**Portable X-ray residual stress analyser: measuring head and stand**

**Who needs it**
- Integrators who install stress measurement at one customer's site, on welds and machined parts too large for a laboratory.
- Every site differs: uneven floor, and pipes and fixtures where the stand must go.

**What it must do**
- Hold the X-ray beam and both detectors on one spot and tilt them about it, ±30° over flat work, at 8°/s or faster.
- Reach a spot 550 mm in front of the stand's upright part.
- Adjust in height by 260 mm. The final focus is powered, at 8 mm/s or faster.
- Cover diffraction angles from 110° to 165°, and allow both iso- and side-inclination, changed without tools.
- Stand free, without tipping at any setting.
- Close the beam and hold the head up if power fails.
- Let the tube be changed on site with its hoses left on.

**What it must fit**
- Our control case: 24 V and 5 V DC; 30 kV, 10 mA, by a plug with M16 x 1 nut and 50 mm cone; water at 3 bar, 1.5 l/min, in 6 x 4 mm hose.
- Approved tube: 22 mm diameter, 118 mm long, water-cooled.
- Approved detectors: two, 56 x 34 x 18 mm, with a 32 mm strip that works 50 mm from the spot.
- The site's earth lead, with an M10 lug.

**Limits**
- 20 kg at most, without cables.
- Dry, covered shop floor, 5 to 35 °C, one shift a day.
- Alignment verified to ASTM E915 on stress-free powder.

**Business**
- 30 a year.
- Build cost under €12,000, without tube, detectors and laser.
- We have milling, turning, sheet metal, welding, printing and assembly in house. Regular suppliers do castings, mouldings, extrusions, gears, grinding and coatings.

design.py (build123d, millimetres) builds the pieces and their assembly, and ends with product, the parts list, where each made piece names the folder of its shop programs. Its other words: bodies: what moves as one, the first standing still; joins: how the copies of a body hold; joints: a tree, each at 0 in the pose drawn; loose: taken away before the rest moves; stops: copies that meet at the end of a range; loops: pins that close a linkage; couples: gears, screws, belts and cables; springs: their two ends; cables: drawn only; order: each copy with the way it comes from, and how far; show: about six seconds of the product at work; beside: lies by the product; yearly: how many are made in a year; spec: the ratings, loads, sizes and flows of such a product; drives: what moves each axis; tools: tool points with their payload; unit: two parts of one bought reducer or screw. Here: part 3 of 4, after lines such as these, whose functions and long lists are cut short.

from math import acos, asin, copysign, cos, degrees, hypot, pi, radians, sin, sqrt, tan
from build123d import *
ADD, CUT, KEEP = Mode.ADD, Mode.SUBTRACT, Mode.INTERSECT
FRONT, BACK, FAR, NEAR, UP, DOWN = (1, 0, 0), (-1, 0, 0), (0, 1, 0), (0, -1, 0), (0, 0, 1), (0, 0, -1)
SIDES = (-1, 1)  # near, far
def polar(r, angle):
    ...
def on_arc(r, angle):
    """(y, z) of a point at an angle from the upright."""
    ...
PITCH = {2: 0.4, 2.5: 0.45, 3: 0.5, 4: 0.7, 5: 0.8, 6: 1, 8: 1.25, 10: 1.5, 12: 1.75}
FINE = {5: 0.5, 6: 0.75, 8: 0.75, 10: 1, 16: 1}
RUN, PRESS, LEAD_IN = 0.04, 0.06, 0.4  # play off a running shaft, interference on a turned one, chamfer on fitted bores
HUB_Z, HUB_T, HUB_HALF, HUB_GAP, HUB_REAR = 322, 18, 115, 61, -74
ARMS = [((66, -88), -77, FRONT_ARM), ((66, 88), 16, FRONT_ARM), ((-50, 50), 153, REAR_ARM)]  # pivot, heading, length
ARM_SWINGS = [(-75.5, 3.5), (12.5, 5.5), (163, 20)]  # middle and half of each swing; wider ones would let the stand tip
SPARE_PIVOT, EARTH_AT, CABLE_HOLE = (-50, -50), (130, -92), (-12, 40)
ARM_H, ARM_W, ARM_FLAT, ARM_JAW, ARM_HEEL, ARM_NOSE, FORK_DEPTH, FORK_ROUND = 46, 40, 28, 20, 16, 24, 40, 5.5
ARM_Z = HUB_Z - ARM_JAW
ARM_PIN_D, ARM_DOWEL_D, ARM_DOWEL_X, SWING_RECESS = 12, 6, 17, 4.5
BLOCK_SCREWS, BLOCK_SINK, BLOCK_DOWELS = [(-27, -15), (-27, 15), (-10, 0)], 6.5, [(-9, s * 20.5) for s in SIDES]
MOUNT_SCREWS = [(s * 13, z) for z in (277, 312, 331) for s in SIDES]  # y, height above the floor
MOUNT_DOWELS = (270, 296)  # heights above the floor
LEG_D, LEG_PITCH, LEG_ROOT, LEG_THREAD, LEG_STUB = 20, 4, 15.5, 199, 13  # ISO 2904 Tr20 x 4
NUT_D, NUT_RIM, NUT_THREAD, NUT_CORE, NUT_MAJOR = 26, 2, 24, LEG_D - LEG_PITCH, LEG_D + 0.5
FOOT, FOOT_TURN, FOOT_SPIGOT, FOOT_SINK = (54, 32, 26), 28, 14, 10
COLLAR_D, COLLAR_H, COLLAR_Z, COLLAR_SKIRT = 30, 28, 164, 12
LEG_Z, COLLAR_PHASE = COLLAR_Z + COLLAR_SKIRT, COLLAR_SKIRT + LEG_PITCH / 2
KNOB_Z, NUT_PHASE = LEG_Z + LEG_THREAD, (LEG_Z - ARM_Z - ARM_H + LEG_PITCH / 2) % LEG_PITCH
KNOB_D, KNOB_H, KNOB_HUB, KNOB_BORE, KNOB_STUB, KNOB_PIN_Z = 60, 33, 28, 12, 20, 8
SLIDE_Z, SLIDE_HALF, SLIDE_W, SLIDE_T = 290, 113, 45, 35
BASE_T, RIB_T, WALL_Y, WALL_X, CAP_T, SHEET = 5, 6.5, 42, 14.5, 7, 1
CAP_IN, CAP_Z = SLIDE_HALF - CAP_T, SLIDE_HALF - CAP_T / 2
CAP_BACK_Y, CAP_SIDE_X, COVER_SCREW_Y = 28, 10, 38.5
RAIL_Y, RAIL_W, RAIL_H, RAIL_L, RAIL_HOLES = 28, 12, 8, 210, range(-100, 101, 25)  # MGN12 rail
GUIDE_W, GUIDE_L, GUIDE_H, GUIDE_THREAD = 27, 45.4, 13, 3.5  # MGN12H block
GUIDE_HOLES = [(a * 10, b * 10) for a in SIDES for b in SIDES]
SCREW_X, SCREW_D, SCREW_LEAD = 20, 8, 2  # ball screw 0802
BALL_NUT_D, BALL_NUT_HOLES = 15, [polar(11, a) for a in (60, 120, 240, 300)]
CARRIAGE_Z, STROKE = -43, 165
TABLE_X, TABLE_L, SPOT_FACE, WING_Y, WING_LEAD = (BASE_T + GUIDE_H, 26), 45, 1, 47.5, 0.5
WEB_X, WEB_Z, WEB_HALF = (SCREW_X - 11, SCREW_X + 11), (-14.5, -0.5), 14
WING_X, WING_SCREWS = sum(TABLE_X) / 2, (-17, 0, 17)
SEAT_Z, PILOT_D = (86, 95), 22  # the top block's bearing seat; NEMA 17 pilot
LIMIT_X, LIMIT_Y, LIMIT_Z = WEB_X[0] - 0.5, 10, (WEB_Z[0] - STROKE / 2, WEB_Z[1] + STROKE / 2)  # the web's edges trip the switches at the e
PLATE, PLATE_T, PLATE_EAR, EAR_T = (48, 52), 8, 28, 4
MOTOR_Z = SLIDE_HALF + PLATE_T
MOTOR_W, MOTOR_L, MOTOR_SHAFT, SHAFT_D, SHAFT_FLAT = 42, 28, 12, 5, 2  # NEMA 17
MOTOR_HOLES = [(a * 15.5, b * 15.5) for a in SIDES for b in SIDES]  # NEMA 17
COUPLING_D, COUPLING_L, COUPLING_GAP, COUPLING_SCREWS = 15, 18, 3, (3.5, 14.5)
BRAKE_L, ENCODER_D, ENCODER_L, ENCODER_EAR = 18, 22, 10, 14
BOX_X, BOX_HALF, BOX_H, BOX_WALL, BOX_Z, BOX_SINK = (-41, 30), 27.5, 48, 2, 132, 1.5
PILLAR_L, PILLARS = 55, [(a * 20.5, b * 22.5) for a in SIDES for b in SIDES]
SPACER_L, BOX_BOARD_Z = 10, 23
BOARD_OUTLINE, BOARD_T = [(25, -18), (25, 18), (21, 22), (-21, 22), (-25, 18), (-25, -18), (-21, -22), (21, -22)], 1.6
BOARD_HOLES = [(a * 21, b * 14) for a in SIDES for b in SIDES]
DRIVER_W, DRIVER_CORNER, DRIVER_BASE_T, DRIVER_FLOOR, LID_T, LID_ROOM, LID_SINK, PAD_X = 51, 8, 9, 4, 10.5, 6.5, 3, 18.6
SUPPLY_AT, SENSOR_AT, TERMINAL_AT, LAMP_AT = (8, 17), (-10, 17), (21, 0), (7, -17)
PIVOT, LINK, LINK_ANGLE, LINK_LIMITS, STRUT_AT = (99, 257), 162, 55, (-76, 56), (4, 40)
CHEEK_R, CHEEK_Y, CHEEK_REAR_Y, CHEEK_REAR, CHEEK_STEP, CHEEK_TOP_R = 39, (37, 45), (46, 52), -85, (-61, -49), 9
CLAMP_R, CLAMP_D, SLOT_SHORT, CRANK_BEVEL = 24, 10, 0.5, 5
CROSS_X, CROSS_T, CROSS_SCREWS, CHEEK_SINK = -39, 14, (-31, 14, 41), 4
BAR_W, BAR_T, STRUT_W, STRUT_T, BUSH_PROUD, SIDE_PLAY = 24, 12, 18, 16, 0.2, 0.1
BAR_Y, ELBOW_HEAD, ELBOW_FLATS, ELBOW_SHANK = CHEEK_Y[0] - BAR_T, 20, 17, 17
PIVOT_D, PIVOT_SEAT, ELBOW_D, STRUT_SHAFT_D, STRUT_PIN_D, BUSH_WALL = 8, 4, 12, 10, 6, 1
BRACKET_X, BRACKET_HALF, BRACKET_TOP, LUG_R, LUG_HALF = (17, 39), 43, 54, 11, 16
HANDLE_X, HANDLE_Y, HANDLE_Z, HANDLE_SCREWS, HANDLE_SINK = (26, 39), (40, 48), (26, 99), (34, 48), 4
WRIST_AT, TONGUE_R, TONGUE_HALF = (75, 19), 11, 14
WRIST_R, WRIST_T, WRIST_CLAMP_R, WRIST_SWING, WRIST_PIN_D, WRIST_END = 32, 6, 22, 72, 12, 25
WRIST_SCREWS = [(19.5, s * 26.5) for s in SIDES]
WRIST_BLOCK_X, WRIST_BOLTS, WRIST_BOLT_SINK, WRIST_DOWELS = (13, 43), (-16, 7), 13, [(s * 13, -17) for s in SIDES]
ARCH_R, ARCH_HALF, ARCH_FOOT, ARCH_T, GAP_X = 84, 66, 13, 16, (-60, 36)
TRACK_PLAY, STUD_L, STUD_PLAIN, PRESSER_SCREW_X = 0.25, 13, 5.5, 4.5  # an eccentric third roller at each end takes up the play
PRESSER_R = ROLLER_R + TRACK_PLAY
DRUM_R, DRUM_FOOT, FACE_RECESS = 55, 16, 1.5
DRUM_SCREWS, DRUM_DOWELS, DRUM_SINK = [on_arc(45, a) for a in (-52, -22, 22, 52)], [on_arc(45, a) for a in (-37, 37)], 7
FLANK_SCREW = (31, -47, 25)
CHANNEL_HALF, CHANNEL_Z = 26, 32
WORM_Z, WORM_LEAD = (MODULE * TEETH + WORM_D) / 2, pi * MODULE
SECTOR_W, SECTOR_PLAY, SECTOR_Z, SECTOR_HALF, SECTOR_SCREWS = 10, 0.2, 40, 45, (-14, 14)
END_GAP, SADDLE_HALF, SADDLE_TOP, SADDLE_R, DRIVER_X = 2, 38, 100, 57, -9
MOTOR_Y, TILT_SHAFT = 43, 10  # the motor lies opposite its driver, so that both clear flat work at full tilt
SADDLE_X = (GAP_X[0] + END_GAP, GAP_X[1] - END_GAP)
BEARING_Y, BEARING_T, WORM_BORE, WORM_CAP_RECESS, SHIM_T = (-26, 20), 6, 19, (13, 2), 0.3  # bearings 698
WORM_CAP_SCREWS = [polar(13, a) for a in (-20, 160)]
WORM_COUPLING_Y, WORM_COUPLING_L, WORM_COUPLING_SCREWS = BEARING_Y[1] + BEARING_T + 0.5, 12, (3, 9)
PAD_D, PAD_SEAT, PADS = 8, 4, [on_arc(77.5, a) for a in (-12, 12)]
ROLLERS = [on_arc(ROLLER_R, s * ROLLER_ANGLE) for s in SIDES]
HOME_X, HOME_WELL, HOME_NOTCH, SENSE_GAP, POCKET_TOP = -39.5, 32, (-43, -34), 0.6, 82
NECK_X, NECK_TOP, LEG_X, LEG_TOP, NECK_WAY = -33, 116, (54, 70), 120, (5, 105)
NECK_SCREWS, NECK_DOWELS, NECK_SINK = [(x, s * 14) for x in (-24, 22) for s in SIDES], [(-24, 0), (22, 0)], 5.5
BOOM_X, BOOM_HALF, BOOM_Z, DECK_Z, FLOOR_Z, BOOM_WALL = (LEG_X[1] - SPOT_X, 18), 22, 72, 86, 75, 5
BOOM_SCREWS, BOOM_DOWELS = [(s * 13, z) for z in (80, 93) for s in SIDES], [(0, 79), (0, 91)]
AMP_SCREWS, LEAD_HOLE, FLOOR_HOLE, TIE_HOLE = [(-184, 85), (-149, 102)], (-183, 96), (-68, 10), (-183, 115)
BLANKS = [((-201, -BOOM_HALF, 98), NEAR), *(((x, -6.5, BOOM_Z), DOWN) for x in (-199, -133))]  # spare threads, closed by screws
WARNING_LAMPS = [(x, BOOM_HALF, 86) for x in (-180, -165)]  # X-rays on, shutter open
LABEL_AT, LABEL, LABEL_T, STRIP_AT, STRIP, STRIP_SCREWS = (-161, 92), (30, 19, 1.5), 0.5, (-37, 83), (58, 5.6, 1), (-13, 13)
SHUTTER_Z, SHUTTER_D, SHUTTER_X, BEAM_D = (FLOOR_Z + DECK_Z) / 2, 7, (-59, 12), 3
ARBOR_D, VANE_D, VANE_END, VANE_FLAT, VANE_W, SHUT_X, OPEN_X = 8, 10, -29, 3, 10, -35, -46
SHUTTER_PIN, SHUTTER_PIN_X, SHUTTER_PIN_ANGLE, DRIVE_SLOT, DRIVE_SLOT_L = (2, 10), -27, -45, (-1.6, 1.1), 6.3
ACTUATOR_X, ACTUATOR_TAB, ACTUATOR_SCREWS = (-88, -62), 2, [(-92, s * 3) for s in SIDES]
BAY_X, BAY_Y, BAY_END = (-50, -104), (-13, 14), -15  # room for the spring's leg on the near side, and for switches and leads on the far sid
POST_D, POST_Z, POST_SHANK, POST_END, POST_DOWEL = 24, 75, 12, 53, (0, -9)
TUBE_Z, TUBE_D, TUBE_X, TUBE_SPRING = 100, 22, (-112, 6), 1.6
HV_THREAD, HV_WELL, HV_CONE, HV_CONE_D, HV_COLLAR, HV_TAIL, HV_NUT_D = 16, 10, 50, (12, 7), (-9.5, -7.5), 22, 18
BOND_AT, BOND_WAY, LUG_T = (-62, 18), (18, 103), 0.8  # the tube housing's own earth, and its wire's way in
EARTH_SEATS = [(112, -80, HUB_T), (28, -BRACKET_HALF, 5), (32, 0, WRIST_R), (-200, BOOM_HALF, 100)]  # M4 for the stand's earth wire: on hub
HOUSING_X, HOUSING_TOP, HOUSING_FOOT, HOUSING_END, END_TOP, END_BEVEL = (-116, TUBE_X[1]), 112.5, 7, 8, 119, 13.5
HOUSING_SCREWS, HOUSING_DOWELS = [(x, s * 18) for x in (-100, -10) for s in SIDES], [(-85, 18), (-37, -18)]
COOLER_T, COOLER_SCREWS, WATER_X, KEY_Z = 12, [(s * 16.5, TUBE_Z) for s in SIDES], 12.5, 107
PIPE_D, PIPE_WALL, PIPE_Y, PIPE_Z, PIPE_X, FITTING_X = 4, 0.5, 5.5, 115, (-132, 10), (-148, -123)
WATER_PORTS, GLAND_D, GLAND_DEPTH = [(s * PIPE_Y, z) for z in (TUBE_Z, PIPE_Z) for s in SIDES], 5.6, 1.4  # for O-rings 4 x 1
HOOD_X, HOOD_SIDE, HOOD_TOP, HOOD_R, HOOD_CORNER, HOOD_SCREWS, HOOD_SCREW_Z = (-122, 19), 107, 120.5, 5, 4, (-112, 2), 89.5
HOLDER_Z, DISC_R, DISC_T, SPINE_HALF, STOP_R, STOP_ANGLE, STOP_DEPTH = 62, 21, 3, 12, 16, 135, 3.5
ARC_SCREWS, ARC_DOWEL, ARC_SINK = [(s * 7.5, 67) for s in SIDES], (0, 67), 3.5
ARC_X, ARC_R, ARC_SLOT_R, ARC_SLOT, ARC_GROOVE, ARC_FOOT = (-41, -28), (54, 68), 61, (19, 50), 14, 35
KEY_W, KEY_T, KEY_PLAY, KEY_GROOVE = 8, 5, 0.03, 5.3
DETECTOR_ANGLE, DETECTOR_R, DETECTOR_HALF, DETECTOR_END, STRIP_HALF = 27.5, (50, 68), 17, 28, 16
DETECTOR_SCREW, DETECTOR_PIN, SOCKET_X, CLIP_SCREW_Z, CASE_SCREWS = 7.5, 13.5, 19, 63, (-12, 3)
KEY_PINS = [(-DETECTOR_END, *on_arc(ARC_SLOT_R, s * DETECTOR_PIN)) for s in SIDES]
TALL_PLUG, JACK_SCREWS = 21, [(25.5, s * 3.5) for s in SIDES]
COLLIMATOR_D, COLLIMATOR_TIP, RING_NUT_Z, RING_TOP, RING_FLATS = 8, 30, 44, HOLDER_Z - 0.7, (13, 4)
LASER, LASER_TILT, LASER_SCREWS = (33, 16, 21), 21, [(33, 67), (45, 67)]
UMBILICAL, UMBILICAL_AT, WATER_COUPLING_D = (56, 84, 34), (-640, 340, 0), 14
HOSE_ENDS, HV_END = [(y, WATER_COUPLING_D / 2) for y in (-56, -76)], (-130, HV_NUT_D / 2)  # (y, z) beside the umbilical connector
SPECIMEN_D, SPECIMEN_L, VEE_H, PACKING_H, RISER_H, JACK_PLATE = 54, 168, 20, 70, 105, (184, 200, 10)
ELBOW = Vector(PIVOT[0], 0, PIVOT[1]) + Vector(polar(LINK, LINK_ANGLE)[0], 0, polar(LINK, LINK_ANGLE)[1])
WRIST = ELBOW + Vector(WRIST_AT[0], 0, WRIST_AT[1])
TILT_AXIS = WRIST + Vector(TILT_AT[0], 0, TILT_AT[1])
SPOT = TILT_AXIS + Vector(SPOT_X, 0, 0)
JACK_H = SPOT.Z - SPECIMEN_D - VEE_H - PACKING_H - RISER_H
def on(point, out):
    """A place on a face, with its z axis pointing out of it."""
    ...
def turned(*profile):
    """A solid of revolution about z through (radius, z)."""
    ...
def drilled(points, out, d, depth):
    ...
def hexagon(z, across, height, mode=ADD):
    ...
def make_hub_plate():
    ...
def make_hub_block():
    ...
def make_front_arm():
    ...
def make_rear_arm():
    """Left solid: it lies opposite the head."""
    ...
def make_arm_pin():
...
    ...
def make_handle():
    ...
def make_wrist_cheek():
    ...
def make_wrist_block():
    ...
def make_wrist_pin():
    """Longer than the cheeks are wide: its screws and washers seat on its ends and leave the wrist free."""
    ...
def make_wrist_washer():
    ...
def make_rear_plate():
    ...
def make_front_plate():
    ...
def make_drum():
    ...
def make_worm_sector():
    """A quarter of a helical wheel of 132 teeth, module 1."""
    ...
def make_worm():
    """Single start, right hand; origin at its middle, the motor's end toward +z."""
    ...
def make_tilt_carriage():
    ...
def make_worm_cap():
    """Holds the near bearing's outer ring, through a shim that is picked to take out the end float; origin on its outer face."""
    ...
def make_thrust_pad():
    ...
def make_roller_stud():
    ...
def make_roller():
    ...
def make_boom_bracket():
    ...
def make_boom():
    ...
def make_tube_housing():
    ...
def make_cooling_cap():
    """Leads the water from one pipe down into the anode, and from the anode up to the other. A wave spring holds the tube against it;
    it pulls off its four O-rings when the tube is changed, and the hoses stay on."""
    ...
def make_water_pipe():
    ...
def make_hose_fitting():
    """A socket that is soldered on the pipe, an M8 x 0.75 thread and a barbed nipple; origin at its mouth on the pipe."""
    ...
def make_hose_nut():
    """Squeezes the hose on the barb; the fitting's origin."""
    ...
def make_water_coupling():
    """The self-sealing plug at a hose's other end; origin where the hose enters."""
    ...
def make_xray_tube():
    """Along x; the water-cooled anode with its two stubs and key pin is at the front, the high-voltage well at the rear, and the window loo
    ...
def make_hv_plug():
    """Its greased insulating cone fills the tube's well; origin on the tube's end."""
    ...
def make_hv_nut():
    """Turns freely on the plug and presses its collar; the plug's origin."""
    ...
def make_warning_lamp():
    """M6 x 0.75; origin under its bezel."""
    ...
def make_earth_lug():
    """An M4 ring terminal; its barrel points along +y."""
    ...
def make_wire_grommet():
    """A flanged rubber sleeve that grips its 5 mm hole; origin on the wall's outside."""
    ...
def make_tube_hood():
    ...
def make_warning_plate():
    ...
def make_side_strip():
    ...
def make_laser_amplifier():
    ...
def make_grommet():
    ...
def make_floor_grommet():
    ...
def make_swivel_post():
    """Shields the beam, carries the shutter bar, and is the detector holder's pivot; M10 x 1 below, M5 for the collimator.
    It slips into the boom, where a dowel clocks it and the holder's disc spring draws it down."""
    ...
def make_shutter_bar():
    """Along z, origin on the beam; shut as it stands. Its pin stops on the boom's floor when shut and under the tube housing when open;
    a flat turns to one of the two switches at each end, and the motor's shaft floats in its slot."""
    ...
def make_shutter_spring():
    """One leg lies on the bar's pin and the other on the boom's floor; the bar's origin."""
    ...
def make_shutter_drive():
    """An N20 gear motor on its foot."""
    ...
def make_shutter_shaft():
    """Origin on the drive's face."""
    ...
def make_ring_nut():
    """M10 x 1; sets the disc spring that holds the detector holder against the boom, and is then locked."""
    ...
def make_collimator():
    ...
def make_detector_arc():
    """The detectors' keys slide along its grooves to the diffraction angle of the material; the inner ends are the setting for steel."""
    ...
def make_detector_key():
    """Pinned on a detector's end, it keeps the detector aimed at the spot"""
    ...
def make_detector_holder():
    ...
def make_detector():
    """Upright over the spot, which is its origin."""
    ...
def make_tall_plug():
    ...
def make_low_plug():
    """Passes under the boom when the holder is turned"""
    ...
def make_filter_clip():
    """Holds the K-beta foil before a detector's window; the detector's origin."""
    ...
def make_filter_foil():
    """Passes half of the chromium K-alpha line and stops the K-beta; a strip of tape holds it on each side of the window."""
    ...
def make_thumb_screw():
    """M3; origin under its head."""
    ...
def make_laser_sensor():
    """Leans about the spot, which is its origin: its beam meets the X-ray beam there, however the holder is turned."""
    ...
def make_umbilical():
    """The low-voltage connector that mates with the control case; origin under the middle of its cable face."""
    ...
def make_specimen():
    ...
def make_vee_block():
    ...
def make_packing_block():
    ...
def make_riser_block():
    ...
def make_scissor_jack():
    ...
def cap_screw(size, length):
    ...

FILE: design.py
def button_screw(size, length):
    d, height, key = {2.5: (4.7, 1.4, 1.5), 3: (5.7, 1.65, 2), 8: (14, 4.4, 5)}[size]
    with BuildPart() as part:
        add(turned((0, -length), (0.4 * size, -length), (size / 2, 0.1 * size - length), (size / 2, 0), (d / 2, 0), (d / 2, 0.15 * height), (0.45 * d, 0.42 * height), (0.2 * d, height), (0, height)))
        hexagon(0.4 * height, key, height, CUT)
    return part.part


def flat_screw(size, length):
    with BuildPart() as part:
        add(turned((0, -length), (0.4 * size, -length), (size / 2, 0.1 * size - length), (size / 2, -0.62 * size), (1.12 * size, 0), (0, 0)))
        hexagon(-0.44 * size, {3: 2, 5: 3}[size], size, CUT)
    return part.part


def set_screw(size, length):
    with BuildPart() as part:
        add(turned((0, -length), (0.38 * size, -length), (size / 2, 0.12 * size - length), (size / 2, 0), (0, 0)))
        hexagon(-0.39 * length, size / 2, length, CUT)
    return part.part


def hex_head(across, height):
    corner, edge = across / sqrt(3), min(0.06 * across, height / 5)
    with BuildPart() as part:
        hexagon(0, across, height)
        add(turned((0, 0), (across / 2 - 0.01, 0), (corner + 0.01, edge), (corner + 0.01, height - edge), (across / 2 - 0.01, height), (0, height)), mode=KEEP)
    return part.part


def hex_bolt(length):
    with BuildPart() as part:
        add(hex_head(16, 6.4))
        add(turned((0, -length), (4.4, -length), (5, 0.6 - length), (5, 0), (0, 0)))
    return part.part


def nut(size, across, height):
    with BuildPart() as part:
        add(hex_head(across, height))
        drilled([(0, 0, height)], UP, size, height)
    return part.part


def ring(bore, outside, height):
    return turned((bore / 2, 0), (outside / 2, 0), (outside / 2, height), (bore / 2, height))


def o_ring(bore, cord):
    with BuildPart() as part:
        Torus((bore + cord) / 2, cord / 2)
    return part.part


def dowel(d, length):
    return turned((0, 0), (0.4 * d, 0), (d / 2, 0.1 * d), (d / 2, length - 0.1 * d), (0.4 * d, length), (0, length))


def raceway(r, width):
    return (r, width / 2 - 1), (r - 0.4, width / 2 - 0.6), (r - 0.4, width / 2 + 0.6), (r, width / 2 + 1)


def inner_ring(bore, race, width):
    return turned((bore / 2, 0), (race / 2, 0), *raceway(race / 2, width), (race / 2, width), (bore / 2, width))


def outer_ring(race, outside, width, flange=0):
    r, lip, bore = outside / 2, outside / 2 - (outside - race) / 6, race / 2 + 0.02
    top = [(r, width - 1.2), (r + flange, width - 1.2), (r + flange, width)] if flange else [(r, width)]
    return turned((bore, 0.3), (lip, 0.3), (lip, 0), (r, 0), *top, (lip, width), (lip, width - 0.3), (bore, width - 0.3), *raceway(bore, width)[::-1])


# ================================================================ where things stand
HUB, SLIDE, CARRIAGE = Pos(0, 0, HUB_Z), Pos(0, 0, SLIDE_Z), Pos(0, 0, SLIDE_Z + CARRIAGE_Z)
ARM_PLACES = [Pos(*pivot, ARM_Z) * Rot(0, 0, heading) for pivot, heading, _ in ARMS]
LEGS = [Pos(Vector(pivot) + Vector(polar(length, heading))) for pivot, heading, length in ARMS]
SPINDLE = SLIDE * Pos(SCREW_X, 0, 0)
Z_MOTOR, MOTOR_BOX = SPINDLE * Pos(0, 0, MOTOR_Z), SPINDLE * Pos(0, 0, BOX_Z)
Z_BRAKE = Z_MOTOR * Pos(0, 0, MOTOR_L)
LIFT = Pos(PIVOT[0], 0, PIVOT[1])
BAR, STRUT = LIFT * Rot(0, -LINK_ANGLE, 0), LIFT * Pos(STRUT_AT[0], 0, STRUT_AT[1]) * Rot(0, -LINK_ANGLE, 0)
BRACKET, HAND, STAGE, HEAD_AT = Pos(ELBOW), Pos(WRIST), Pos(TILT_AXIS), Pos(SPOT)
QUARTER = Rot(0, 0, 90)
TILT_MOTOR, DRIVER_BASE = STAGE * on((0, MOTOR_Y, WORM_Z), FAR) * Rot(0, 0, -90), STAGE * on((DRIVER_X, -SADDLE_HALF, WORM_Z), NEAR)
WORM = TILT_MOTOR * Pos(0, 0, -MOTOR_Y)
COUPLINGS = [Z_MOTOR * Pos(0, 0, -COUPLING_GAP - COUPLING_L), WORM * Pos(0, 0, WORM_COUPLING_Y)]
ENCODERS = [Z_BRAKE * Pos(0, 0, BRAKE_L), TILT_MOTOR * Pos(0, 0, MOTOR_L)]
DRIVERS = [MOTOR_BOX * on((BOX_X[0] + BOX_WALL + SPACER_L + BOARD_T, 0, BOX_BOARD_Z), BACK), DRIVER_BASE * Pos(0, 0, DRIVER_BASE_T)]
TOP_BEARINGS = [SPINDLE * on((0, 0, z), out) * Pos(0, 0, -3.8) for z, out in zip(SEAT_Z, (DOWN, UP))]
WORM_BEARINGS = [STAGE * on((0, y, WORM_Z), (0, s, 0)) for y, s in zip(BEARING_Y, SIDES)]
ROLLER_PLACES = [STAGE * on((x, *p), out) for x, out in zip(SADDLE_X, (BACK, FRONT)) for p in ROLLERS]
PRESSER_PLACES = [STAGE * on((x, 0, PRESSER_R), out) for x, out in zip(SADDLE_X, (BACK, FRONT))]
PLATE_FACES = [(GAP_X[0] - ARCH_T, BACK), (GAP_X[1] + ARCH_T, FRONT)]
DETECTORS = [HEAD_AT * Rot(DETECTOR_ANGLE, 0, 0) * Rot(0, 0, 180), HEAD_AT * Rot(-DETECTOR_ANGLE, 0, 0)]
SHUTTER = HEAD_AT * Location(Plane(origin=(0, 0, SHUTTER_Z), x_dir=FAR, z_dir=FRONT))
SHUTTER_PIN_TIP = (FLOOR_Z - SHUTTER_Z) / sin(radians(SHUTTER_PIN_ANGLE)) - 0.4 * SHUTTER_PIN[0]
FITTINGS = [HEAD_AT * on((FITTING_X[1], s * PIPE_Y, PIPE_Z), BACK) * QUARTER for s in SIDES]
HV_PLUGS = [HEAD_AT * on((TUBE_X[0], 0, TUBE_Z), BACK), Pos(UMBILICAL_AT) * on((-HV_TAIL, *HV_END), FRONT)]
BOND = HEAD_AT * Pos(*BOND_AT, DECK_Z + HOUSING_FOOT) * QUARTER
# the housing's lug, then those of the stand's earth wire; two lie on each other on the upper bracket and on the wrist block
LUGS = [BOND, HUB * on(EARTH_SEATS[0], UP) * Rot(0, 0, -90),
        BRACKET * on(EARTH_SEATS[1], NEAR) * Rot(0, 0, 180), BRACKET * on(EARTH_SEATS[1], NEAR) * Pos(0, 0, LUG_T) * Rot(0, 0, -90),
        HAND * on(EARTH_SEATS[2], UP) * Rot(0, 0, 180), HAND * on(EARTH_SEATS[2], UP) * Pos(0, 0, LUG_T), HEAD_AT * on(EARTH_SEATS[3], FAR) * QUARTER]
SUPPORT = Pos(SPOT.X, 0, JACK_H)


def screws(place, points, out, screw):
    return [place * on(p, out) * screw for p in points]


def sides(place, points, y, part):
    """Copies at (x, z) on the near and then on the far face."""
    return [place * on((x, s * y, z), (0, s, 0)) * part for s in SIDES for x, z in points]


if __name__ == "__main__":
    front_arm, arm_pin, leg_nut, leg_screw, collar, rod = make_front_arm(), make_arm_pin(), make_leg_nut(), make_leg_screw(), make_leg_collar(), make_leg_rod()
    foot, knob, rail, guide, switch, spacer = make_foot(), make_star_knob(), make_rail(), make_guide_block(), make_proximity_switch(), make_spacer()
    pillar, encoder, encoder_disc, board = make_pillar(), make_encoder(), make_encoder_disc(), make_driver_board()
    supply_socket, sensor_socket, terminal, lamp = make_supply_socket(), make_sensor_socket(), make_terminal_block(), make_lamp()
    bar, strut_spacer, wrist_cheek, pad, stud, roller = make_link_bar(), make_strut_spacer(), make_wrist_cheek(), make_thrust_pad(), make_roller_stud(), make_roller()
    pipe, fitting, detector, clip, foil = make_water_pipe(), make_hose_fitting(), make_detector(), make_filter_clip(), make_filter_foil()
    hose_nut, water_coupling, hv_plug, hv_nut, key = make_hose_nut(), make_water_coupling(), make_hv_plug(), make_hv_nut(), make_detector_key()
    washer_8, washer_10, nut_10, grub = ring(8.4, 16, 1.6), ring(10.5, 20, 2), nut(10, 16, 8.4), set_screw(3, 5)
    top_inner, top_outer, worm_inner, worm_outer = inner_ring(6, 8.7, 5), outer_ring(8.7, 15, 5, 1), inner_ring(8, 11.5, 6), outer_ring(11.5, 19, 6)
    wrist_y, clamp_x, settings = TONGUE_HALF + WRIST_T, -WRIST_CLAMP_R, [HEAD_AT * Rot(-s * DETECTOR_ANGLE, 0, 0) for s in SIDES]
    assembly = Compound(children=[
        HUB * make_hub_plate(),  # Hub plate-1
        HUB * make_hub_block(),  # Hub block-1
        *screws(HUB, [(*p, HUB_T - BLOCK_SINK) for p in BLOCK_SCREWS], UP, cap_screw(6, 25)),  # Hub screw
        *screws(HUB, [(*p, -10) for p in BLOCK_DOWELS], UP, dowel(5, 20)),  # Hub dowel
        *screws(Pos(), [(-7, 0, z) for z in MOUNT_DOWELS], FRONT, dowel(4, 12)),  # Mount dowel
        HUB * on((*EARTH_AT, 0), DOWN) * washer_10,  # Earth washer-1
        HUB * on((*EARTH_AT, -2), DOWN) * cap_screw(10, 16),  # Earth screw-1
        *[p * front_arm for p in ARM_PLACES[:2]],  # Front arm
        ARM_PLACES[2] * make_rear_arm(),  # Rear arm-1
        *[p * Pos(0, 0, ARM_H) * arm_pin for p in ARM_PLACES],  # Arm pin
        *[p * on((0, 0, 0), DOWN) * ring(8.4, 21, 4) for p in ARM_PLACES],  # Arm washer
        *[p * on((0, 0, -4), DOWN) * cap_screw(8, 20) for p in ARM_PLACES],  # Arm screw
        *[p * Pos(ARM_DOWEL_X, 0, 0) * dowel(ARM_DOWEL_D, 24) for p in ARM_PLACES],  # Arm dowel
        *[p * Pos(0, 0, ARM_Z + ARM_H) * leg_nut for p in LEGS],  # Leg nut
        *[p * Pos(0, 0, LEG_Z) * leg_screw for p in LEGS],  # Leg screw
        *[p * Pos(0, 0, KNOB_Z) * knob for p in LEGS],  # Star knob
        *[p * on((0, 12, KNOB_Z + KNOB_PIN_Z), NEAR) * dowel(3, 24) for p in LEGS],  # Knob pin
        *[p * Pos(0, 0, COLLAR_Z) * collar for p in LEGS],  # Leg collar
        *[p * Pos(0, 0, FOOT[2]) * rod for p in LEGS],  # Leg rod
        *[p * Rot(0, 0, FOOT_TURN) * foot for p in LEGS[:2]],  # Foot
        LEGS[2] * Rot(0, 0, FOOT_TURN) * make_rear_foot(),  # Rear foot-1
        *[p * on((0, 0, FOOT_SINK - 0.2), DOWN) * washer_8 for p in LEGS],  # Foot washer
        *[p * on((0, 0, FOOT_SINK - 1.8), DOWN) * button_screw(8, 16) for p in LEGS],  # Foot screw

        SLIDE * make_slide_base(),  # Slide base-1
        *screws(Pos(), [(RIB_T, *p) for p in MOUNT_SCREWS], FRONT, flat_screw(5, 16)),  # Mount screw
        *[SLIDE * Pos(BASE_T, s * RAIL_Y, 0) * rail for s in SIDES],  # Rail
        *screws(SLIDE, [(BASE_T + RAIL_H - 4.5, s * RAIL_Y, z) for s in SIDES for z in RAIL_HOLES], FRONT, cap_screw(3, 8)),  # Rail screw
        *[CARRIAGE * Pos(BASE_T, s * RAIL_Y, 0) * guide for s in SIDES],  # Guide block
        CARRIAGE * make_z_carriage(),  # Z carriage-1
        *screws(CARRIAGE, [(TABLE_X[1] - SPOT_FACE, s * RAIL_Y + y, z) for s in SIDES for y, z in GUIDE_HOLES], FRONT, cap_screw(3, 10)),  # Guide screw
        SPINDLE * make_ball_screw(),  # Ball screw-1
        CARRIAGE * Pos(SCREW_X, 0, WEB_Z[0]) * make_ball_nut(),  # Ball nut-1
        *screws(CARRIAGE, [(SCREW_X + x, y, WEB_Z[0] - 5) for x, y in BALL_NUT_HOLES], DOWN, cap_screw(3, 12)),  # Ball nut screw
        SLIDE * Pos(0, 0, -CAP_Z) * make_bottom_block(),  # Bottom block-1
        SPINDLE * Pos(0, 0, -CAP_IN - 5.5) * inner_ring(5, 6.9, 5),  # Foot bearing inner-1
        SPINDLE * Pos(0, 0, -CAP_IN - 5.5) * outer_ring(6.9, 11, 5),  # Foot bearing outer-1
        SLIDE * Pos(0, 0, CAP_Z) * make_top_block(),  # Top block-1
        *[p * top_inner for p in TOP_BEARINGS],  # Top bearing inner
        *[p * top_outer for p in TOP_BEARINGS],  # Top bearing outer
        SPINDLE * Pos(0, 0, SEAT_Z[1] + 1.2) * nut(6, 10, 3),  # Lock nut-1

        *screws(SLIDE, [(x, y, s * CAP_Z) for s in SIDES for x, y, _ in CAP_BACK_SCREWS], BACK, cap_screw(3, 12)),  # End block screw
        *sides(SLIDE, [(CAP_SIDE_X, s * CAP_Z) for s in SIDES], SLIDE_W, button_screw(2.5, 8)),  # Side screw
        *screws(SLIDE, [(LIMIT_X, LIMIT_Y, z) for z in LIMIT_Z], BACK, switch),  # Limit switch
        *screws(SLIDE, [(0, LIMIT_Y, z) for z in LIMIT_Z], BACK, nut(5, 8, 2.5)),  # Limit nut
        SPINDLE * Pos(0, 0, SLIDE_HALF) * make_motor_plate(),  # Motor plate-1
        *screws(SPINDLE, [(0, s * PLATE_EAR, SLIDE_HALF + EAR_T) for s in SIDES], UP, cap_screw(4, 10)),  # Plate screw
        Z_MOTOR * make_z_stator(),  # Z stator-1
        Z_MOTOR * make_z_rotor(),  # Z rotor-1
        *screws(Z_MOTOR, [(*p, 4 - PLATE_T) for p in MOTOR_HOLES], DOWN, cap_screw(3, 8)),  # Z motor screw
        COUPLINGS[0] * make_coupling(),  # Coupling-1
        *[p * on((SHAFT_FLAT + 5, 0, z), FRONT) * grub for p, row in zip(COUPLINGS, (COUPLING_SCREWS, WORM_COUPLING_SCREWS)) for z in row],  # Coupling screw
        Z_BRAKE * make_brake(),  # Brake-1
        Z_BRAKE * make_brake_disc(),  # Brake disc-1
        *screws(Z_BRAKE, [(*p, BRAKE_L) for p in MOTOR_HOLES], UP, cap_screw(3, 22)),  # Brake screw
        *[p * encoder for p in ENCODERS],  # Encoder
        *[p * encoder_disc for p in ENCODERS],  # Encoder disc
        *[p * Pos(s * ENCODER_EAR, 0, 2) * cap_screw(2.5, 5) for p in ENCODERS for s in SIDES],  # Encoder screw
        *[Z_MOTOR * Pos(*p) * QUARTER * pillar for p in PILLARS],  # Pillar
        MOTOR_BOX * make_motor_box(),  # Motor box-1
        *screws(MOTOR_BOX, [(*p, BOX_H - BOX_SINK) for p in PILLARS], UP, cap_screw(3, 8)),  # Box screw
        *[p * board for p in DRIVERS],  # Driver board
        *[p * Pos(*SUPPLY_AT, BOARD_T) * supply_socket for p in DRIVERS],  # Supply socket
        *[p * Pos(*SENSOR_AT, BOARD_T) * sensor_socket for p in DRIVERS],  # Sensor socket
        *[p * Pos(*TERMINAL_AT, BOARD_T) * terminal for p in DRIVERS],  # Terminal block
        *[p * Pos(*LAMP_AT, BOARD_T) * lamp for p in DRIVERS],  # Lamp
        *screws(DRIVERS[0], [(*p, BOARD_T) for p in BOARD_HOLES], UP, spacer),  # Board spacer
        *screws(DRIVERS[0], [(*p, 0) for p in BOARD_HOLES], DOWN, cap_screw(3, 6)),  # Board screw
        *screws(DRIVERS[0], [(*p, BOARD_T + SPACER_L + BOX_WALL) for p in BOARD_HOLES], UP, button_screw(3, 6)),  # Spacer screw
        SLIDE * make_slide_cover(),  # Slide cover-1
        *screws(SLIDE, [(SLIDE_T, a * COVER_SCREW_Y, b * CAP_Z) for a in SIDES for b in SIDES], FRONT, button_screw(2.5, 6)),  # Cover screw

        LIFT * make_near_cheek(),  # Near cheek-1
        LIFT * make_far_cheek(),  # Far cheek-1
        *sides(CARRIAGE, [(WING_X, z) for z in WING_SCREWS], CHEEK_REAR_Y[1], cap_screw(4, 12)),  # Wing screw
        LIFT * Pos(CROSS_X, 0, 0) * make_cross_block(),  # Cross block-1
        *sides(LIFT, [(CROSS_X, z) for z in CROSS_SCREWS], CHEEK_Y[1] - CHEEK_SINK, cap_screw(5, 14)),  # Cross screw
        *[BAR * Pos(0, s * (BAR_Y + BAR_T / 2), 0) * bar for s in SIDES],  # Link bar
        *sides(BAR, [(0, 0)], BAR_Y + BAR_T / 2, bush(PIVOT_D, BAR_T)),  # Pivot bush
        *sides(BAR, [(LINK, 0)], BAR_Y + BAR_T / 2, bush(ELBOW_D, BAR_T)),  # Elbow bush
        *sides(LIFT, [(0, 0)], BAR_Y - SIDE_PLAY, Rot(180, 0, 0) * make_pivot_pin()),  # Pivot pin
        *sides(LIFT, [(0, 0)], CHEEK_Y[1], cap_screw(4, 12)),  # Pivot screw
        *sides(BAR, [(CLAMP_R, 0)], BAR_Y, Rot(180, 0, 0) * hex_bolt(35)),  # Lift bolt
        *sides(BAR, [(CLAMP_R, 0)], CHEEK_Y[1], washer_10),  # Lift washer
        *sides(BAR, [(CLAMP_R, 0)], CHEEK_Y[1] + 2, nut_10),  # Lift nut
        STRUT * make_strut(),  # Strut-1
        STRUT * on((0, 0, 0), FAR) * bush(STRUT_SHAFT_D, STRUT_T),  # Strut bush-1
        STRUT * on((LINK, 0, 0), FAR) * bush(STRUT_PIN_D + RUN, STRUT_T),  # Lug bush-1
        STRUT * on((0, 0, 0), FAR) * make_strut_shaft(),  # Strut shaft-1
        *sides(STRUT, [(0, 0)], (STRUT_T + SIDE_PLAY) / 2, strut_spacer),  # Strut spacer
        STRUT * on((LINK, -LUG_HALF, 0), FAR) * dowel(STRUT_PIN_D, 2 * LUG_HALF),  # Lug pin-1
        BRACKET * make_upper_bracket(),  # Upper bracket-1
        *sides(BRACKET, [(0, 0)], BAR_Y, Rot(180, 0, 0) * make_elbow_pin()),  # Elbow pin
        *sides(BRACKET, [(0, 0)], BRACKET_HALF, washer_10),  # Elbow washer
        *sides(BRACKET, [(0, 0)], BRACKET_HALF + 2, nut_10),  # Elbow nut
        BRACKET * make_handle(),  # Handle-1
        *sides(BRACKET, [(sum(HANDLE_X) / 2, z) for z in HANDLE_SCREWS], HANDLE_Y[1] - HANDLE_SINK, cap_screw(5, 14)),  # Handle screw
        *[HAND * Pos(0, s * (wrist_y - WRIST_T / 2), 0) * wrist_cheek for s in SIDES],  # Wrist cheek
        HAND * make_wrist_block(),  # Wrist block-1
        *sides(HAND, WRIST_SCREWS, wrist_y, cap_screw(5, 14)),  # Wrist cheek screw
        HAND * on((0, 0, 0), FAR) * make_wrist_pin(),  # Wrist pin-1
        *sides(HAND, [(0, 0)], wrist_y + SIDE_PLAY, make_wrist_washer()),  # Wrist washer
        *sides(HAND, [(0, 0)], wrist_y + SIDE_PLAY + 3, cap_screw(6, 14)),  # Wrist pin screw
        HAND * on((clamp_x, wrist_y + 2, 0), FAR) * hex_bolt(55),  # Wrist bolt-1
        *sides(HAND, [(clamp_x, 0)], wrist_y, washer_10),  # Wrist clamp washer
        HAND * on((clamp_x, -wrist_y - 2, 0), NEAR) * nut_10,  # Wrist nut-1
        *screws(HAND, [(WRIST_BLOCK_X[0] + WRIST_BOLT_SINK, 0, z) for z in WRIST_BOLTS], BACK, cap_screw(6, 30)),  # Wrist block screw
        *screws(HAND, [(WRIST_BLOCK_X[1] - 8, *p) for p in WRIST_DOWELS], FRONT, dowel(5, 20)),  # Wrist dowel

        STAGE * Pos(GAP_X[0], 0, 0) * make_rear_plate(),  # Rear plate-1
        STAGE * Pos(GAP_X[1], 0, 0) * make_front_plate(),  # Front plate-1
        STAGE * make_drum(),  # Drum-1
        *[STAGE * on((x, *p), out) * Pos(0, 0, -DRUM_SINK) * cap_screw(5, 20) for x, out in PLATE_FACES for p in DRUM_SCREWS],  # Drum screw
        *[STAGE * on((x, *p), out) * Pos(0, 0, -ARCH_T - 7) * dowel(5, 20) for x, out in PLATE_FACES for p in DRUM_DOWELS],  # Drum dowel
        STAGE * make_worm_sector(),  # Worm sector-1
        *screws(STAGE, [(0, y, CHANNEL_Z) for y in SECTOR_SCREWS], DOWN, cap_screw(4, 16)),  # Sector screw
        STAGE * Pos(0, 0, SECTOR_Z - 7) * dowel(3, 12),  # Sector dowel-1
        STAGE * on(FLANK_SCREW, NEAR) * button_screw(3, 4),  # Flank screw-1
        STAGE * make_tilt_carriage(),  # Tilt carriage-1
        *[p * stud for p in ROLLER_PLACES],  # Roller stud
        *[p * roller for p in ROLLER_PLACES],  # Roller
        *[p * stud for p in PRESSER_PLACES],  # Presser stud
        *[p * roller for p in PRESSER_PLACES],  # Presser
        *screws(STAGE, [(x - s * PRESSER_SCREW_X, 0, PRESSER_R + 2.5 + 6) for x, s in zip(SADDLE_X, SIDES)], UP, set_screw(4, 6)),  # Presser screw
        *[STAGE * on((x, *p), out) * pad for x, out in zip(SADDLE_X, (BACK, FRONT)) for p in PADS],  # Thrust pad
        STAGE * Pos(HOME_X, 0, DRUM_R + SENSE_GAP) * switch,  # Home switch-1
        STAGE * Pos(HOME_X, 0, SADDLE_TOP - HOME_WELL) * nut(5, 8, 2.5),  # Home nut-1
        WORM * make_worm(),  # Worm-1
        COUPLINGS[1] * make_worm_coupling(),  # Worm coupling-1
        *[p * worm_inner for p in WORM_BEARINGS],  # Worm bearing inner
        *[p * worm_outer for p in WORM_BEARINGS],  # Worm bearing outer
        WORM_BEARINGS[0] * Pos(0, 0, BEARING_T) * ring(13, WORM_BORE - 0.1, SHIM_T),  # Worm shim-1
        STAGE * on((0, -SADDLE_HALF, WORM_Z), NEAR) * make_worm_cap(),  # Worm cap-1
        DRIVER_BASE * make_driver_base(),  # Driver base-1
        *screws(DRIVER_BASE, [(x - DRIVER_X, y, DRIVER_FLOOR) for x, y in WORM_CAP_SCREWS], UP, flat_screw(3, 10)),  # Worm cap screw
        TILT_MOTOR * make_tilt_stator(),  # Tilt stator-1
        TILT_MOTOR * make_tilt_rotor(),  # Tilt rotor-1
        *screws(TILT_MOTOR, [(*p, MOTOR_L) for p in MOTOR_HOLES], UP, cap_screw(3, 35)),  # Tilt motor screw
        DRIVERS[1] * Pos(0, 0, BOARD_T) * make_driver_lid(),  # Driver lid-1
        *screws(DRIVERS[1], [(*p, BOARD_T + LID_T - LID_SINK) for p in BOARD_HOLES], UP, cap_screw(3, 14)),  # Lid screw
        STAGE * make_boom_bracket(),  # Boom bracket-1
        *screws(STAGE, [(*p, NECK_TOP - NECK_SINK) for p in NECK_SCREWS], UP, cap_screw(5, 20)),  # Bracket screw
        *screws(STAGE, [(*p, SADDLE_TOP - 7) for p in NECK_DOWELS], UP, dowel(5, 20)),  # Bracket dowel

        HEAD_AT * make_boom(),  # Boom-1
        *screws(STAGE, [(LEG_X[0] + NECK_SINK, *p) for p in BOOM_SCREWS], BACK, cap_screw(5, 20)),  # Boom screw
        *screws(STAGE, [(LEG_X[1] - 10, *p) for p in BOOM_DOWELS], FRONT, dowel(4, 20)),  # Boom dowel
        HEAD_AT * make_laser_amplifier(),  # Laser amplifier-1
        *screws(HEAD_AT, [(x, -BOOM_HALF, z) for x, z in AMP_SCREWS], NEAR, cap_screw(3, 10)),  # Amplifier screw
        HEAD_AT * on((LABEL_AT[0], -BOOM_HALF, LABEL_AT[1]), NEAR) * make_warning_plate(),  # Warning plate-1
        HEAD_AT * on((STRIP_AT[0], -BOOM_HALF, STRIP_AT[1]), NEAR) * make_side_strip(),  # Side strip-1
        *screws(HEAD_AT, [(STRIP_AT[0] + x, -BOOM_HALF - SHEET, STRIP_AT[1]) for x in STRIP_SCREWS], NEAR, cap_screw(2, 5)),  # Strip screw
        HEAD_AT * on((LEAD_HOLE[0], -BOOM_HALF, LEAD_HOLE[1]), NEAR) * make_grommet(),  # Grommet-1
        HEAD_AT * on((*FLOOR_HOLE, BOOM_Z), DOWN) * make_floor_grommet(),  # Floor grommet-1
        *[HEAD_AT * on(at, out) * button_screw(3, 4) for at, out in BLANKS],  # Blanking screw
        HEAD_AT * on(WARNING_LAMPS[0], FAR) * make_warning_lamp(),  # X-ray lamp-1
        HEAD_AT * on(WARNING_LAMPS[1], FAR) * make_warning_lamp(),  # Shutter lamp-1
        HEAD_AT * make_swivel_post(),  # Swivel post-1
        HEAD_AT * Pos(*POST_DOWEL, BOOM_Z + 0.3) * dowel(3, 12),  # Post dowel-1
        SHUTTER * make_shutter_bar(),  # Shutter bar-1
        SHUTTER * Rot(0, 0, SHUTTER_PIN_ANGLE) * on((SHUTTER_PIN_TIP, 0, SHUTTER_PIN_X), BACK) * dowel(*SHUTTER_PIN),  # Shutter pin-1
        SHUTTER * make_shutter_spring(),  # Shutter spring-1
        *screws(HEAD_AT, [(x, VANE_D / 2 + SENSE_GAP, SHUTTER_Z) for x in (SHUT_X, OPEN_X)], FAR, switch),  # Shutter switch
        *screws(HEAD_AT, [(x, BOOM_HALF, SHUTTER_Z) for x in (SHUT_X, OPEN_X)], FAR, nut(5, 8, 2.5)),  # Shutter switch nut
        HEAD_AT * make_shutter_drive(),  # Shutter drive-1
        SHUTTER * Pos(0, 0, ACTUATOR_X[1]) * make_shutter_shaft(),  # Shutter shaft-1
        *screws(HEAD_AT, [(*p, FLOOR_Z + ACTUATOR_TAB) for p in ACTUATOR_SCREWS], UP, cap_screw(2, 5)),  # Shutter drive screw
        HEAD_AT * make_tube_housing(),  # Tube housing-1
        *screws(HEAD_AT, [(*p, DECK_Z + HOUSING_FOOT) for p in HOUSING_SCREWS], UP, cap_screw(3, 12)),  # Housing screw
        *screws(HEAD_AT, [(*p, DECK_Z - 7) for p in HOUSING_DOWELS], UP, dowel(3, 12)),  # Housing dowel
        HEAD_AT * on((HOUSING_X[0], *BOND_WAY), BACK) * make_wire_grommet(),  # Wire grommet-1
        *[p * make_earth_lug() for p in LUGS],  # Earth lug
        *[LUGS[k] * Pos(0, 0, LUG_T) * cap_screw(4, 6) for k in (0, 1, 3, 5, 6)],  # Bond screw
        HEAD_AT * on((TUBE_X[0], 0, TUBE_Z), BACK) * ring(16.8, 21.6, TUBE_SPRING),  # Tube spring-1
        HEAD_AT * make_xray_tube(),  # X-ray tube-1
        *[p * hv_plug for p in HV_PLUGS],  # HV plug
        *[p * hv_nut for p in HV_PLUGS],  # HV nut
        HEAD_AT * make_cooling_cap(),  # Cooling cap-1
        *screws(HEAD_AT, [(HOUSING_X[1] + COOLER_T - 3.5, *p) for p in COOLER_SCREWS], FRONT, cap_screw(3, 14)),  # Cooler screw
        *screws(HEAD_AT, [(WATER_X, s * PIPE_Y, DECK_Z) for s in SIDES], DOWN, set_screw(5, 4)),  # Water plug
        *screws(HEAD_AT, [(HOUSING_X[1] + GLAND_DEPTH / 2 + 0.1, *p) for p in WATER_PORTS], FRONT, o_ring(PIPE_D, 1)),  # Water seal
        *screws(HEAD_AT, [(PIPE_X[0], s * PIPE_Y, PIPE_Z) for s in SIDES], FRONT, pipe),  # Water pipe
        *[p * fitting for p in FITTINGS],  # Hose fitting
        *[p * hose_nut for p in FITTINGS],  # Hose nut
        HEAD_AT * make_tube_hood(),  # Tube hood-1
        *sides(HEAD_AT, [(x, HOOD_SCREW_Z) for x in HOOD_SCREWS], BOOM_HALF + SHEET, button_screw(2.5, 6)),  # Hood screw
        HEAD_AT * Pos(*polar(STOP_R, STOP_ANGLE), BOOM_Z - 2.5) * dowel(3, 10),  # Stop pin-1
        HEAD_AT * make_detector_holder(),  # Detector holder-1
        HEAD_AT * make_detector_arc(),  # Detector arc-1
        *screws(HEAD_AT, [(ARC_X[0] + ARC_SINK, *p) for p in ARC_SCREWS], BACK, cap_screw(3, 16)),  # Arc screw
        HEAD_AT * on((ARC_X[1] - 6, *ARC_DOWEL), FRONT) * dowel(3, 12),  # Arc dowel-1
        HEAD_AT * Pos(0, 0, RING_TOP) * ring(10.2, 20, HOLDER_Z - RING_TOP),  # Spring washer-1
        HEAD_AT * make_ring_nut(),  # Ring nut-1
        HEAD_AT * make_collimator(),  # Collimator-1
        *[p * detector for p in settings],  # Detector
        *[p * key for p in settings],  # Detector key
        *[p * Pos(x, 0, DETECTOR_R[1]) * button_screw(3, 4) for p in settings for x in CASE_SCREWS],  # Case screw
        *screws(HEAD_AT, [(ARC_X[0], *on_arc(ARC_SLOT_R, s * (DETECTOR_ANGLE - DETECTOR_SCREW))) for s in SIDES], BACK, make_thumb_screw()),  # Thumb screw
        *[p * on(at, FRONT) * Pos(0, 0, -KEY_T) * dowel(3, 12) for p in settings for at in KEY_PINS],  # Detector pin
        *[p * clip for p in DETECTORS],  # Filter clip
        *[p * foil for p in DETECTORS],  # Filter foil
        *[p * on((0, DETECTOR_HALF + SHEET, CLIP_SCREW_Z), FAR) * cap_screw(2, 5) for p in DETECTORS],  # Clip screw
        DETECTORS[0] * Pos(-SOCKET_X, 0, DETECTOR_R[1]) * make_tall_plug(),  # Near plug-1
        *screws(settings[0], [(*p, DETECTOR_R[1] + TALL_PLUG) for p in JACK_SCREWS], UP, cap_screw(2, 25)),  # Plug screw
        DETECTORS[1] * Pos(SOCKET_X, 0, DETECTOR_R[1]) * make_low_plug(),  # Far plug-1
        HEAD_AT * make_laser_sensor(),  # Laser sensor-1
        *screws(HEAD_AT, [(x, SPINE_HALF, z) for x, z in LASER_SCREWS], FAR, cap_screw(3, 10)),  # Laser screw
        Pos(UMBILICAL_AT) * make_umbilical(),  # Umbilical-1
        *screws(Pos(UMBILICAL_AT), [(0, *p) for p in HOSE_ENDS], FRONT, water_coupling),  # Water coupling

        Pos(SPOT.X - 30, 0, 0) * make_scissor_jack(),  # Scissor jack-1
        SUPPORT * Pos(-5, 0, 0) * make_riser_block(),  # Riser block-1
        SUPPORT * Pos(4, 0, RISER_H) * make_packing_block(),  # Packing block-1
        SUPPORT * Pos(0, 0, RISER_H + PACKING_H) * make_vee_block(),  # Vee block-1
        HEAD_AT * on((4, 0, -SPECIMEN_D / 2), FRONT) * make_specimen(),  # Specimen-1
    ])


# ================================================================ the product
BLACK, GREY, BLUE, TAN = "#17171a anodised aluminium", "#37383b anodised aluminium", "#1f4c9c anodised aluminium", "#b08a58 paint"


def made(name, material="aluminium 6061-T6", finish=BLACK, **more):
    return {name: {"folder": name.lower().replace(" ", "_"), "material": material, "finish": finish, **more}}


def bought(name, what, finish="stainless steel", **more):
    return {name: {"bought": what, "finish": finish, **more}}


def unit(what, *parts):
    """One bought unit; a part is (name, finish, grams, threads)."""
    return {name: {"bought": what, "finish": finish, "grams": grams, "threads": threads} for name, finish, grams, threads in parts}


def thread(size, start, way, length, male=False, pitch=None):
    return {"male": male, "d": size, "pitch": pitch or PITCH[size], "from": list(start), "to": list(Vector(start) + Vector(way) * length)}


def many(name, *numbers):
    """Copies 1 to n, or a to b."""
    first, last = numbers if len(numbers) == 2 else (1, numbers[0])
    return [f"{name}-{k}" for k in range(first, last + 1)]


def put(copies, way=None, travel=30, **more):
    copies = [c if c[0] == "@" or c[-1].isdigit() else c + "-1" for c in ([copies] if isinstance(copies, str) else copies)]
    return {"put": copies, **({"from": list(way), "travel": travel} if way else {}), **more}


def pair(name, count=1, travel=30):
    """The near and then the far copies, each from its own side."""
    return [put(many(name, k * count + 1, (k + 1) * count), way, travel) for k, way in enumerate((NEAR, FAR))]


def group(name, *steps):
    return {"group": name, "steps": list(steps)}


def point(place, *offset):
    return [round(v, 3) for v in (place * Pos(*(offset or (0, 0, 0)))).position]


def hinge(name, parent, child, at, axis, span=None, **more):
    return {"name": name, "type": "hinge", "on": parent, "moves": child, "at": at, "axis": list(axis), **({"range": list(span)} if span else {}), **more}


def cable(d, finish, *through):
    """Through (body, point) or (body, point, direction); a missing direction follows the neighbours."""
    points = [Vector(t[1]) for t in through]
    lean = lambda k: (points[k] - points[k - 1]).normalized() + (points[k + 1] - points[k]).normalized()
    return {"d": d, "finish": finish, "through": [[t[0], list(points[k]), list((Vector(t[2]) if len(t) == 3 else lean(k)).normalized())] for k, t in enumerate(through)]}


def frame(*points):
    return [("frame", p) for p in points]


def head(*points):
    return [("head", p) for p in points]


def on_boom(*points):
    """Places on the head, measured from the spot."""
    return head(*(point(HEAD_AT, *p) for p in points))


def through_hub(x, y):
    return "frame", (CABLE_HOLE[0] + x, CABLE_HOLE[1] + y, HUB_Z + HUB_T / 2), UP


def trunk(y, z, *points):
    """From a connector on the floor, on through the given points of the frame."""
    x0, y0, _ = UMBILICAL_AT
    return ("frame", (x0, y0 + y, z), FRONT), *frame(*points)


def socket_end(driver, at):
    return point(DRIVERS[driver], at[0], at[1] + 6, BOARD_T + 2.4)


def terminal_end(driver):
    return point(DRIVERS[driver], TERMINAL_AT[0] + 3.8, TERMINAL_AT[1], BOARD_T + 3)


HOSE, PURPLE, LEAD = "#d2a03c plastic", "#a560b4 plastic", "black rubber"
SLEEVE = [(318, -29, 502), (342, -33, 488), (372, -32, 485), (402, -30, 486), (436, -26, 491), (467, -21, 496)]
SLEEVE_BANDS = [((359, -32.6, 485.3), (9, 0.4, -0.3)), ((435, -26.1, 490.8), (9, 1.3, 1.4))]
INTO_BOOM = [("head", SLEEVE[-1], (1, 0.3, 0.1)), *head((484, -12, 482), (494, -7, 456))]
STACK = ["Scissor jack", "Riser block", "Packing block", "Vee block", "Specimen"]
ARM_NAMES = ["Front arm-1", "Front arm-2", "Rear arm-1"]
FOOT_NAMES = ["Foot-1", "Foot-2", "Rear foot-1"]
ARM_RANGES = [[middle + s * swing - heading for s in SIDES] for (_, heading, _), (middle, swing) in zip(ARMS, ARM_SWINGS)]
LEG_TRAVEL = (KNOB_Z - ARM_Z - ARM_H - NUT_RIM, COLLAR_Z + COLLAR_H - ARM_Z)
LEG_TURNS = [-360 * t / LEG_PITCH for t in LEG_TRAVEL]
COLLAR_TURNS = [0, LEG_TURNS[1]]
DOWN_Z, UP_Z = -STROKE / 2 - CARRIAGE_Z, STROKE / 2 - CARRIAGE_Z
LIFT_RANGE = [a - LINK_ANGLE for a in LINK_LIMITS]
DETECTOR_RANGE = [ARC_GROOVE + DETECTOR_PIN - DETECTOR_ANGLE, ARC_SLOT[1] + DETECTOR_SCREW - DETECTOR_ANGLE]

product = {
    "name": "Portable X-ray residual stress analyser",
    "yearly": 30,
    "pieces": {
        **made("Hub plate", finish=GREY), **made("Hub block", finish=GREY), **made("Front arm", finish=GREY), **made("Rear arm", finish=GREY),
        **made("Arm pin", "stainless steel 303", "stainless steel"), **made("Leg nut", "phosphor bronze", "bronze"),
        **made("Leg screw", "stainless steel 303", "stainless steel", threads=[thread(12, (0, 0, -3), DOWN, LEG_STUB - 3, True)]),
        **made("Leg collar", "free-cutting steel 11SMnPb30", "blackened steel"),
        **made("Leg rod", "free-cutting steel 11SMnPb30", "#67686a paint", threads=[thread(12, (0, 0, LEG_Z - FOOT[2]), DOWN, LEG_STUB + 3)]),
        **made("Foot", "mild steel S235", TAN), **made("Rear foot", "mild steel S235", TAN),
        **made("Slide base", finish="aluminium", threads=[thread(5, (0, LIMIT_Y, z), FRONT, RIB_T, pitch=FINE[5]) for z in LIMIT_Z]),
        **made("Bottom block"), **made("Top block"), **made("Motor plate", finish="aluminium"), **made("Z carriage"),
        **made("Slide cover", "stainless steel 304", "stainless steel"), **made("Motor box", "PA12", "#1c1d20 plastic"),
        **made("Driver board", "FR4", "green plastic"), **made("Driver base"), **made("Driver lid", finish="#303134 anodised aluminium"),
        **made("Near cheek"), **made("Far cheek"), **made("Cross block"), **made("Link bar"), **made("Strut"), **made("Upper bracket"), **made("Handle"),
        **made("Pivot pin", "stainless steel 303", "stainless steel"), **made("Strut shaft", "alloy steel 42CrMo4", "blackened steel"), **made("Strut spacer"),
        **made("Elbow pin", "alloy steel 42CrMo4", "zinc steel"), **made("Wrist pin", "stainless steel 303", "stainless steel"),
        **made("Wrist cheek"), **made("Wrist block"), **made("Wrist washer", "brass C360", "brass"),
        **made("Rear plate"), **made("Front plate"), **made("Drum"), **made("Worm sector", "phosphor bronze", "bronze"), **made("Worm", "alloy steel 42CrMo4", "steel"),
        **made("Tilt carriage", threads=[thread(5, (HOME_X, 0, SADDLE_R), UP, SADDLE_TOP - HOME_WELL - SADDLE_R, pitch=FINE[5])]),
        **made("Worm cap"), **made("Thrust pad", "acetal (POM)", "black plastic"), **made("Boom bracket"),
        **made("Boom", threads=[*(thread(5, (x, BOOM_HALF, SHUTTER_Z), NEAR, BOOM_HALF - BAY_Y[1], pitch=FINE[5]) for x in (SHUT_X, OPEN_X)),
                                *(thread(6, p, NEAR, BOOM_WALL, pitch=FINE[6]) for p in WARNING_LAMPS)]),
        **made("Warning plate", "aluminium 5052-H32", "#e3d020 paint"), **made("Side strip", "stainless steel 304", "stainless steel"),
        **made("Swivel post", "brass C360", "brass", threads=[thread(10, (0, 0, POST_END), UP, 7.5, True, 1), thread(5, (0, 0, POST_END), UP, 9)]),
        **made("Ring nut", "brass C360", "brass", threads=[thread(10, (0, 0, RING_TOP), DOWN, 11, pitch=FINE[10])]),
        **made("Collimator", "brass C360", "nickel", threads=[thread(5, (0, 0, POST_END + 2), UP, 5, True)]),
        **made("Shutter bar", "stainless steel 303", "stainless steel"), **made("Tube housing", "brass C360", "nickel"), **made("Cooling cap", "brass C360", "nickel"),
        **made("Water pipe", "copper", "copper"), **made("Tube hood", "stainless steel 304", "stainless steel"),
        **made("Detector holder"), **made("Detector arc"), **made("Filter clip", "aluminium 5052-H32", BLUE), **made("Detector key", "brass C360", "brass"),

        **{name: {"bought": what, "finish": "stainless steel"} for what, names in {
            "ISO4762 M2x5": ["Shutter drive screw"], "ISO4762 M2x25": ["Plug screw"], "ISO4762 M2.5x5": ["Encoder screw"],
            "ISO4762 M3x6": ["Board screw"], "ISO4762 M3x8": ["Rail screw", "Z motor screw", "Box screw"],
            "ISO4762 M3x10": ["Guide screw", "Amplifier screw", "Laser screw"], "ISO4762 M3x12": ["Ball nut screw", "End block screw", "Housing screw"],
            "ISO4762 M3x14": ["Lid screw", "Cooler screw"], "ISO4762 M3x16": ["Arc screw"], "ISO4762 M3x22": ["Brake screw"], "ISO4762 M3x35": ["Tilt motor screw"],
            "ISO4762 M4x6": ["Bond screw"], "ISO4762 M4x10": ["Plate screw"], "ISO4762 M4x12": ["Wing screw", "Pivot screw"], "ISO4762 M4x16": ["Sector screw"],
            "ISO4762 M5x14": ["Cross screw", "Handle screw", "Wrist cheek screw"], "ISO4762 M5x20": ["Drum screw", "Bracket screw", "Boom screw"],
            "ISO4762 M6x14": ["Wrist pin screw"], "ISO4762 M6x25": ["Hub screw"], "ISO4762 M6x30": ["Wrist block screw"], "ISO4762 M8x20": ["Arm screw"],
            "ISO7380 M2.5x6": ["Cover screw"], "ISO7380 M2.5x8": ["Side screw"], "ISO7380 M3x6": ["Spacer screw"], "ISO7380 M8x16": ["Foot screw"],
            "ISO10642 M3x10": ["Worm cap screw"], "ISO10642 M5x16": ["Mount screw"], "ISO4017 M10x35": ["Lift bolt"], "ISO4017 M10x55": ["Wrist bolt"],
            "ISO7380 M3x4": ["Flank screw", "Blanking screw", "Case screw"], "ISO4026 M3x5": ["Coupling screw"], "ISO4026 M4x6": ["Presser screw"], "ISO4026 M5x4": ["Water plug"],
            "ISO4032 M10": ["Lift nut", "Elbow nut", "Wrist nut"], "ISO4035 M6x0.75": ["Lock nut"], "ISO4035 M5x0.5": ["Limit nut", "Home nut", "Shutter switch nut"],
            "ISO7089 M8": ["Foot washer"], "ISO7089 M10": ["Earth washer", "Lift washer", "Elbow washer", "Wrist clamp washer"],
            "ISO2338 3x12": ["Sector dowel", "Housing dowel", "Detector pin", "Arc dowel", "Post dowel"], "ISO2338 3x24": ["Knob pin"], "ISO2338 4x20": ["Boom dowel"],
            "ISO2338 2x10": ["Shutter pin"], "ISO2338 4x12": ["Mount dowel"], "ISO2338 5x20": ["Hub dowel", "Wrist dowel", "Drum dowel", "Bracket dowel"], "ISO2338 6x24": ["Arm dowel"],
            "BEARING 685": ["Foot bearing inner", "Foot bearing outer"], "BEARING 698": ["Worm bearing inner", "Worm bearing outer"]}.items() for name in names},
        **bought("Earth screw", "ISO4762 M10x16", "blackened steel"), **bought("Strip screw", "ISO4762 M2x5", "blackened steel"),
        **bought("Clip screw", "ISO4762 M2x5", "blackened steel"), **bought("Hood screw", "ISO7380 M2.5x6", "blackened steel"),
        **bought("Arm washer", "heavy washer DIN 7349, 8.4 x 21 x 4", material="stainless steel"),
        **{name: {"bought": f"hardened dowel pin ISO 8734, {size}", "finish": "steel", "material": "bearing steel 100Cr6"}
           for name, size in (("Stop pin", "3 x 10"), ("Lug pin", "6 x 32"))},
        **bought("Shutter spring", "torsion spring, wire 0.6, 9 inside, 11 turns, wound 160 degrees when shut: 11 N mm shut, 17 open", "steel", material="spring steel", grams=0.8),
        **bought("Water seal", "ORING 4x1", "black rubber", material="EPDM rubber"),
        **bought("Spring washer", "disc spring DIN 2093 C20, 20 x 10.2 x 0.5, 1.15 free, 245 N at 0.7", "blackened steel", material="spring steel"),
        **bought("Tube spring", "wave spring for a 22 mm bore, 2.8 free, 62 N at 1.6", material="stainless spring steel 301", grams=0.5),
        **bought("Worm shim", "shim ring DIN 988, 13 x 19 x 0.3", "steel", material="steel DC01"),
        **bought("Earth lug", "crimp ring terminal M4 for 2.5 mm2", "tin", material="copper"),
        **bought("Pillar", "hexagon pillar M3 x 55, stud and thread", grams=6, threads=[thread(3, (0, 0, 0), DOWN, 6, True), thread(3, (0, 0, PILLAR_L), DOWN, 8)]),
        **bought("Grommet", "grommet for a 6 mm hole and a 4 mm cable", "black rubber", material="rubber"),
        **bought("Floor grommet", "grommet for a 5 mm hole and a 2 mm cable", "black rubber", material="rubber"),
        **bought("Wire grommet", "sleeve grommet for a 5 mm hole and a 3 mm wire", "black rubber", material="rubber"),
        **bought("Star knob", "star knob 60 with a plain 12 mm bush", "#151517 plastic", material="bakelite", grams=70),
        **bought("Rail", "linear guide rail MGN12 x 210", grams=137),
        **bought("Guide block", "linear guide block MGN12H", grams=54, threads=[thread(3, (GUIDE_H, *p), BACK, GUIDE_THREAD) for p in GUIDE_HOLES]),
        **unit("ball screw 0802 x 220 with flange nut", ("Ball screw", "steel", 75, [thread(6, (0, 0, SEAT_Z[1] + 1), UP, 4, True, 0.75)]), ("Ball nut", "steel", 28, [])),
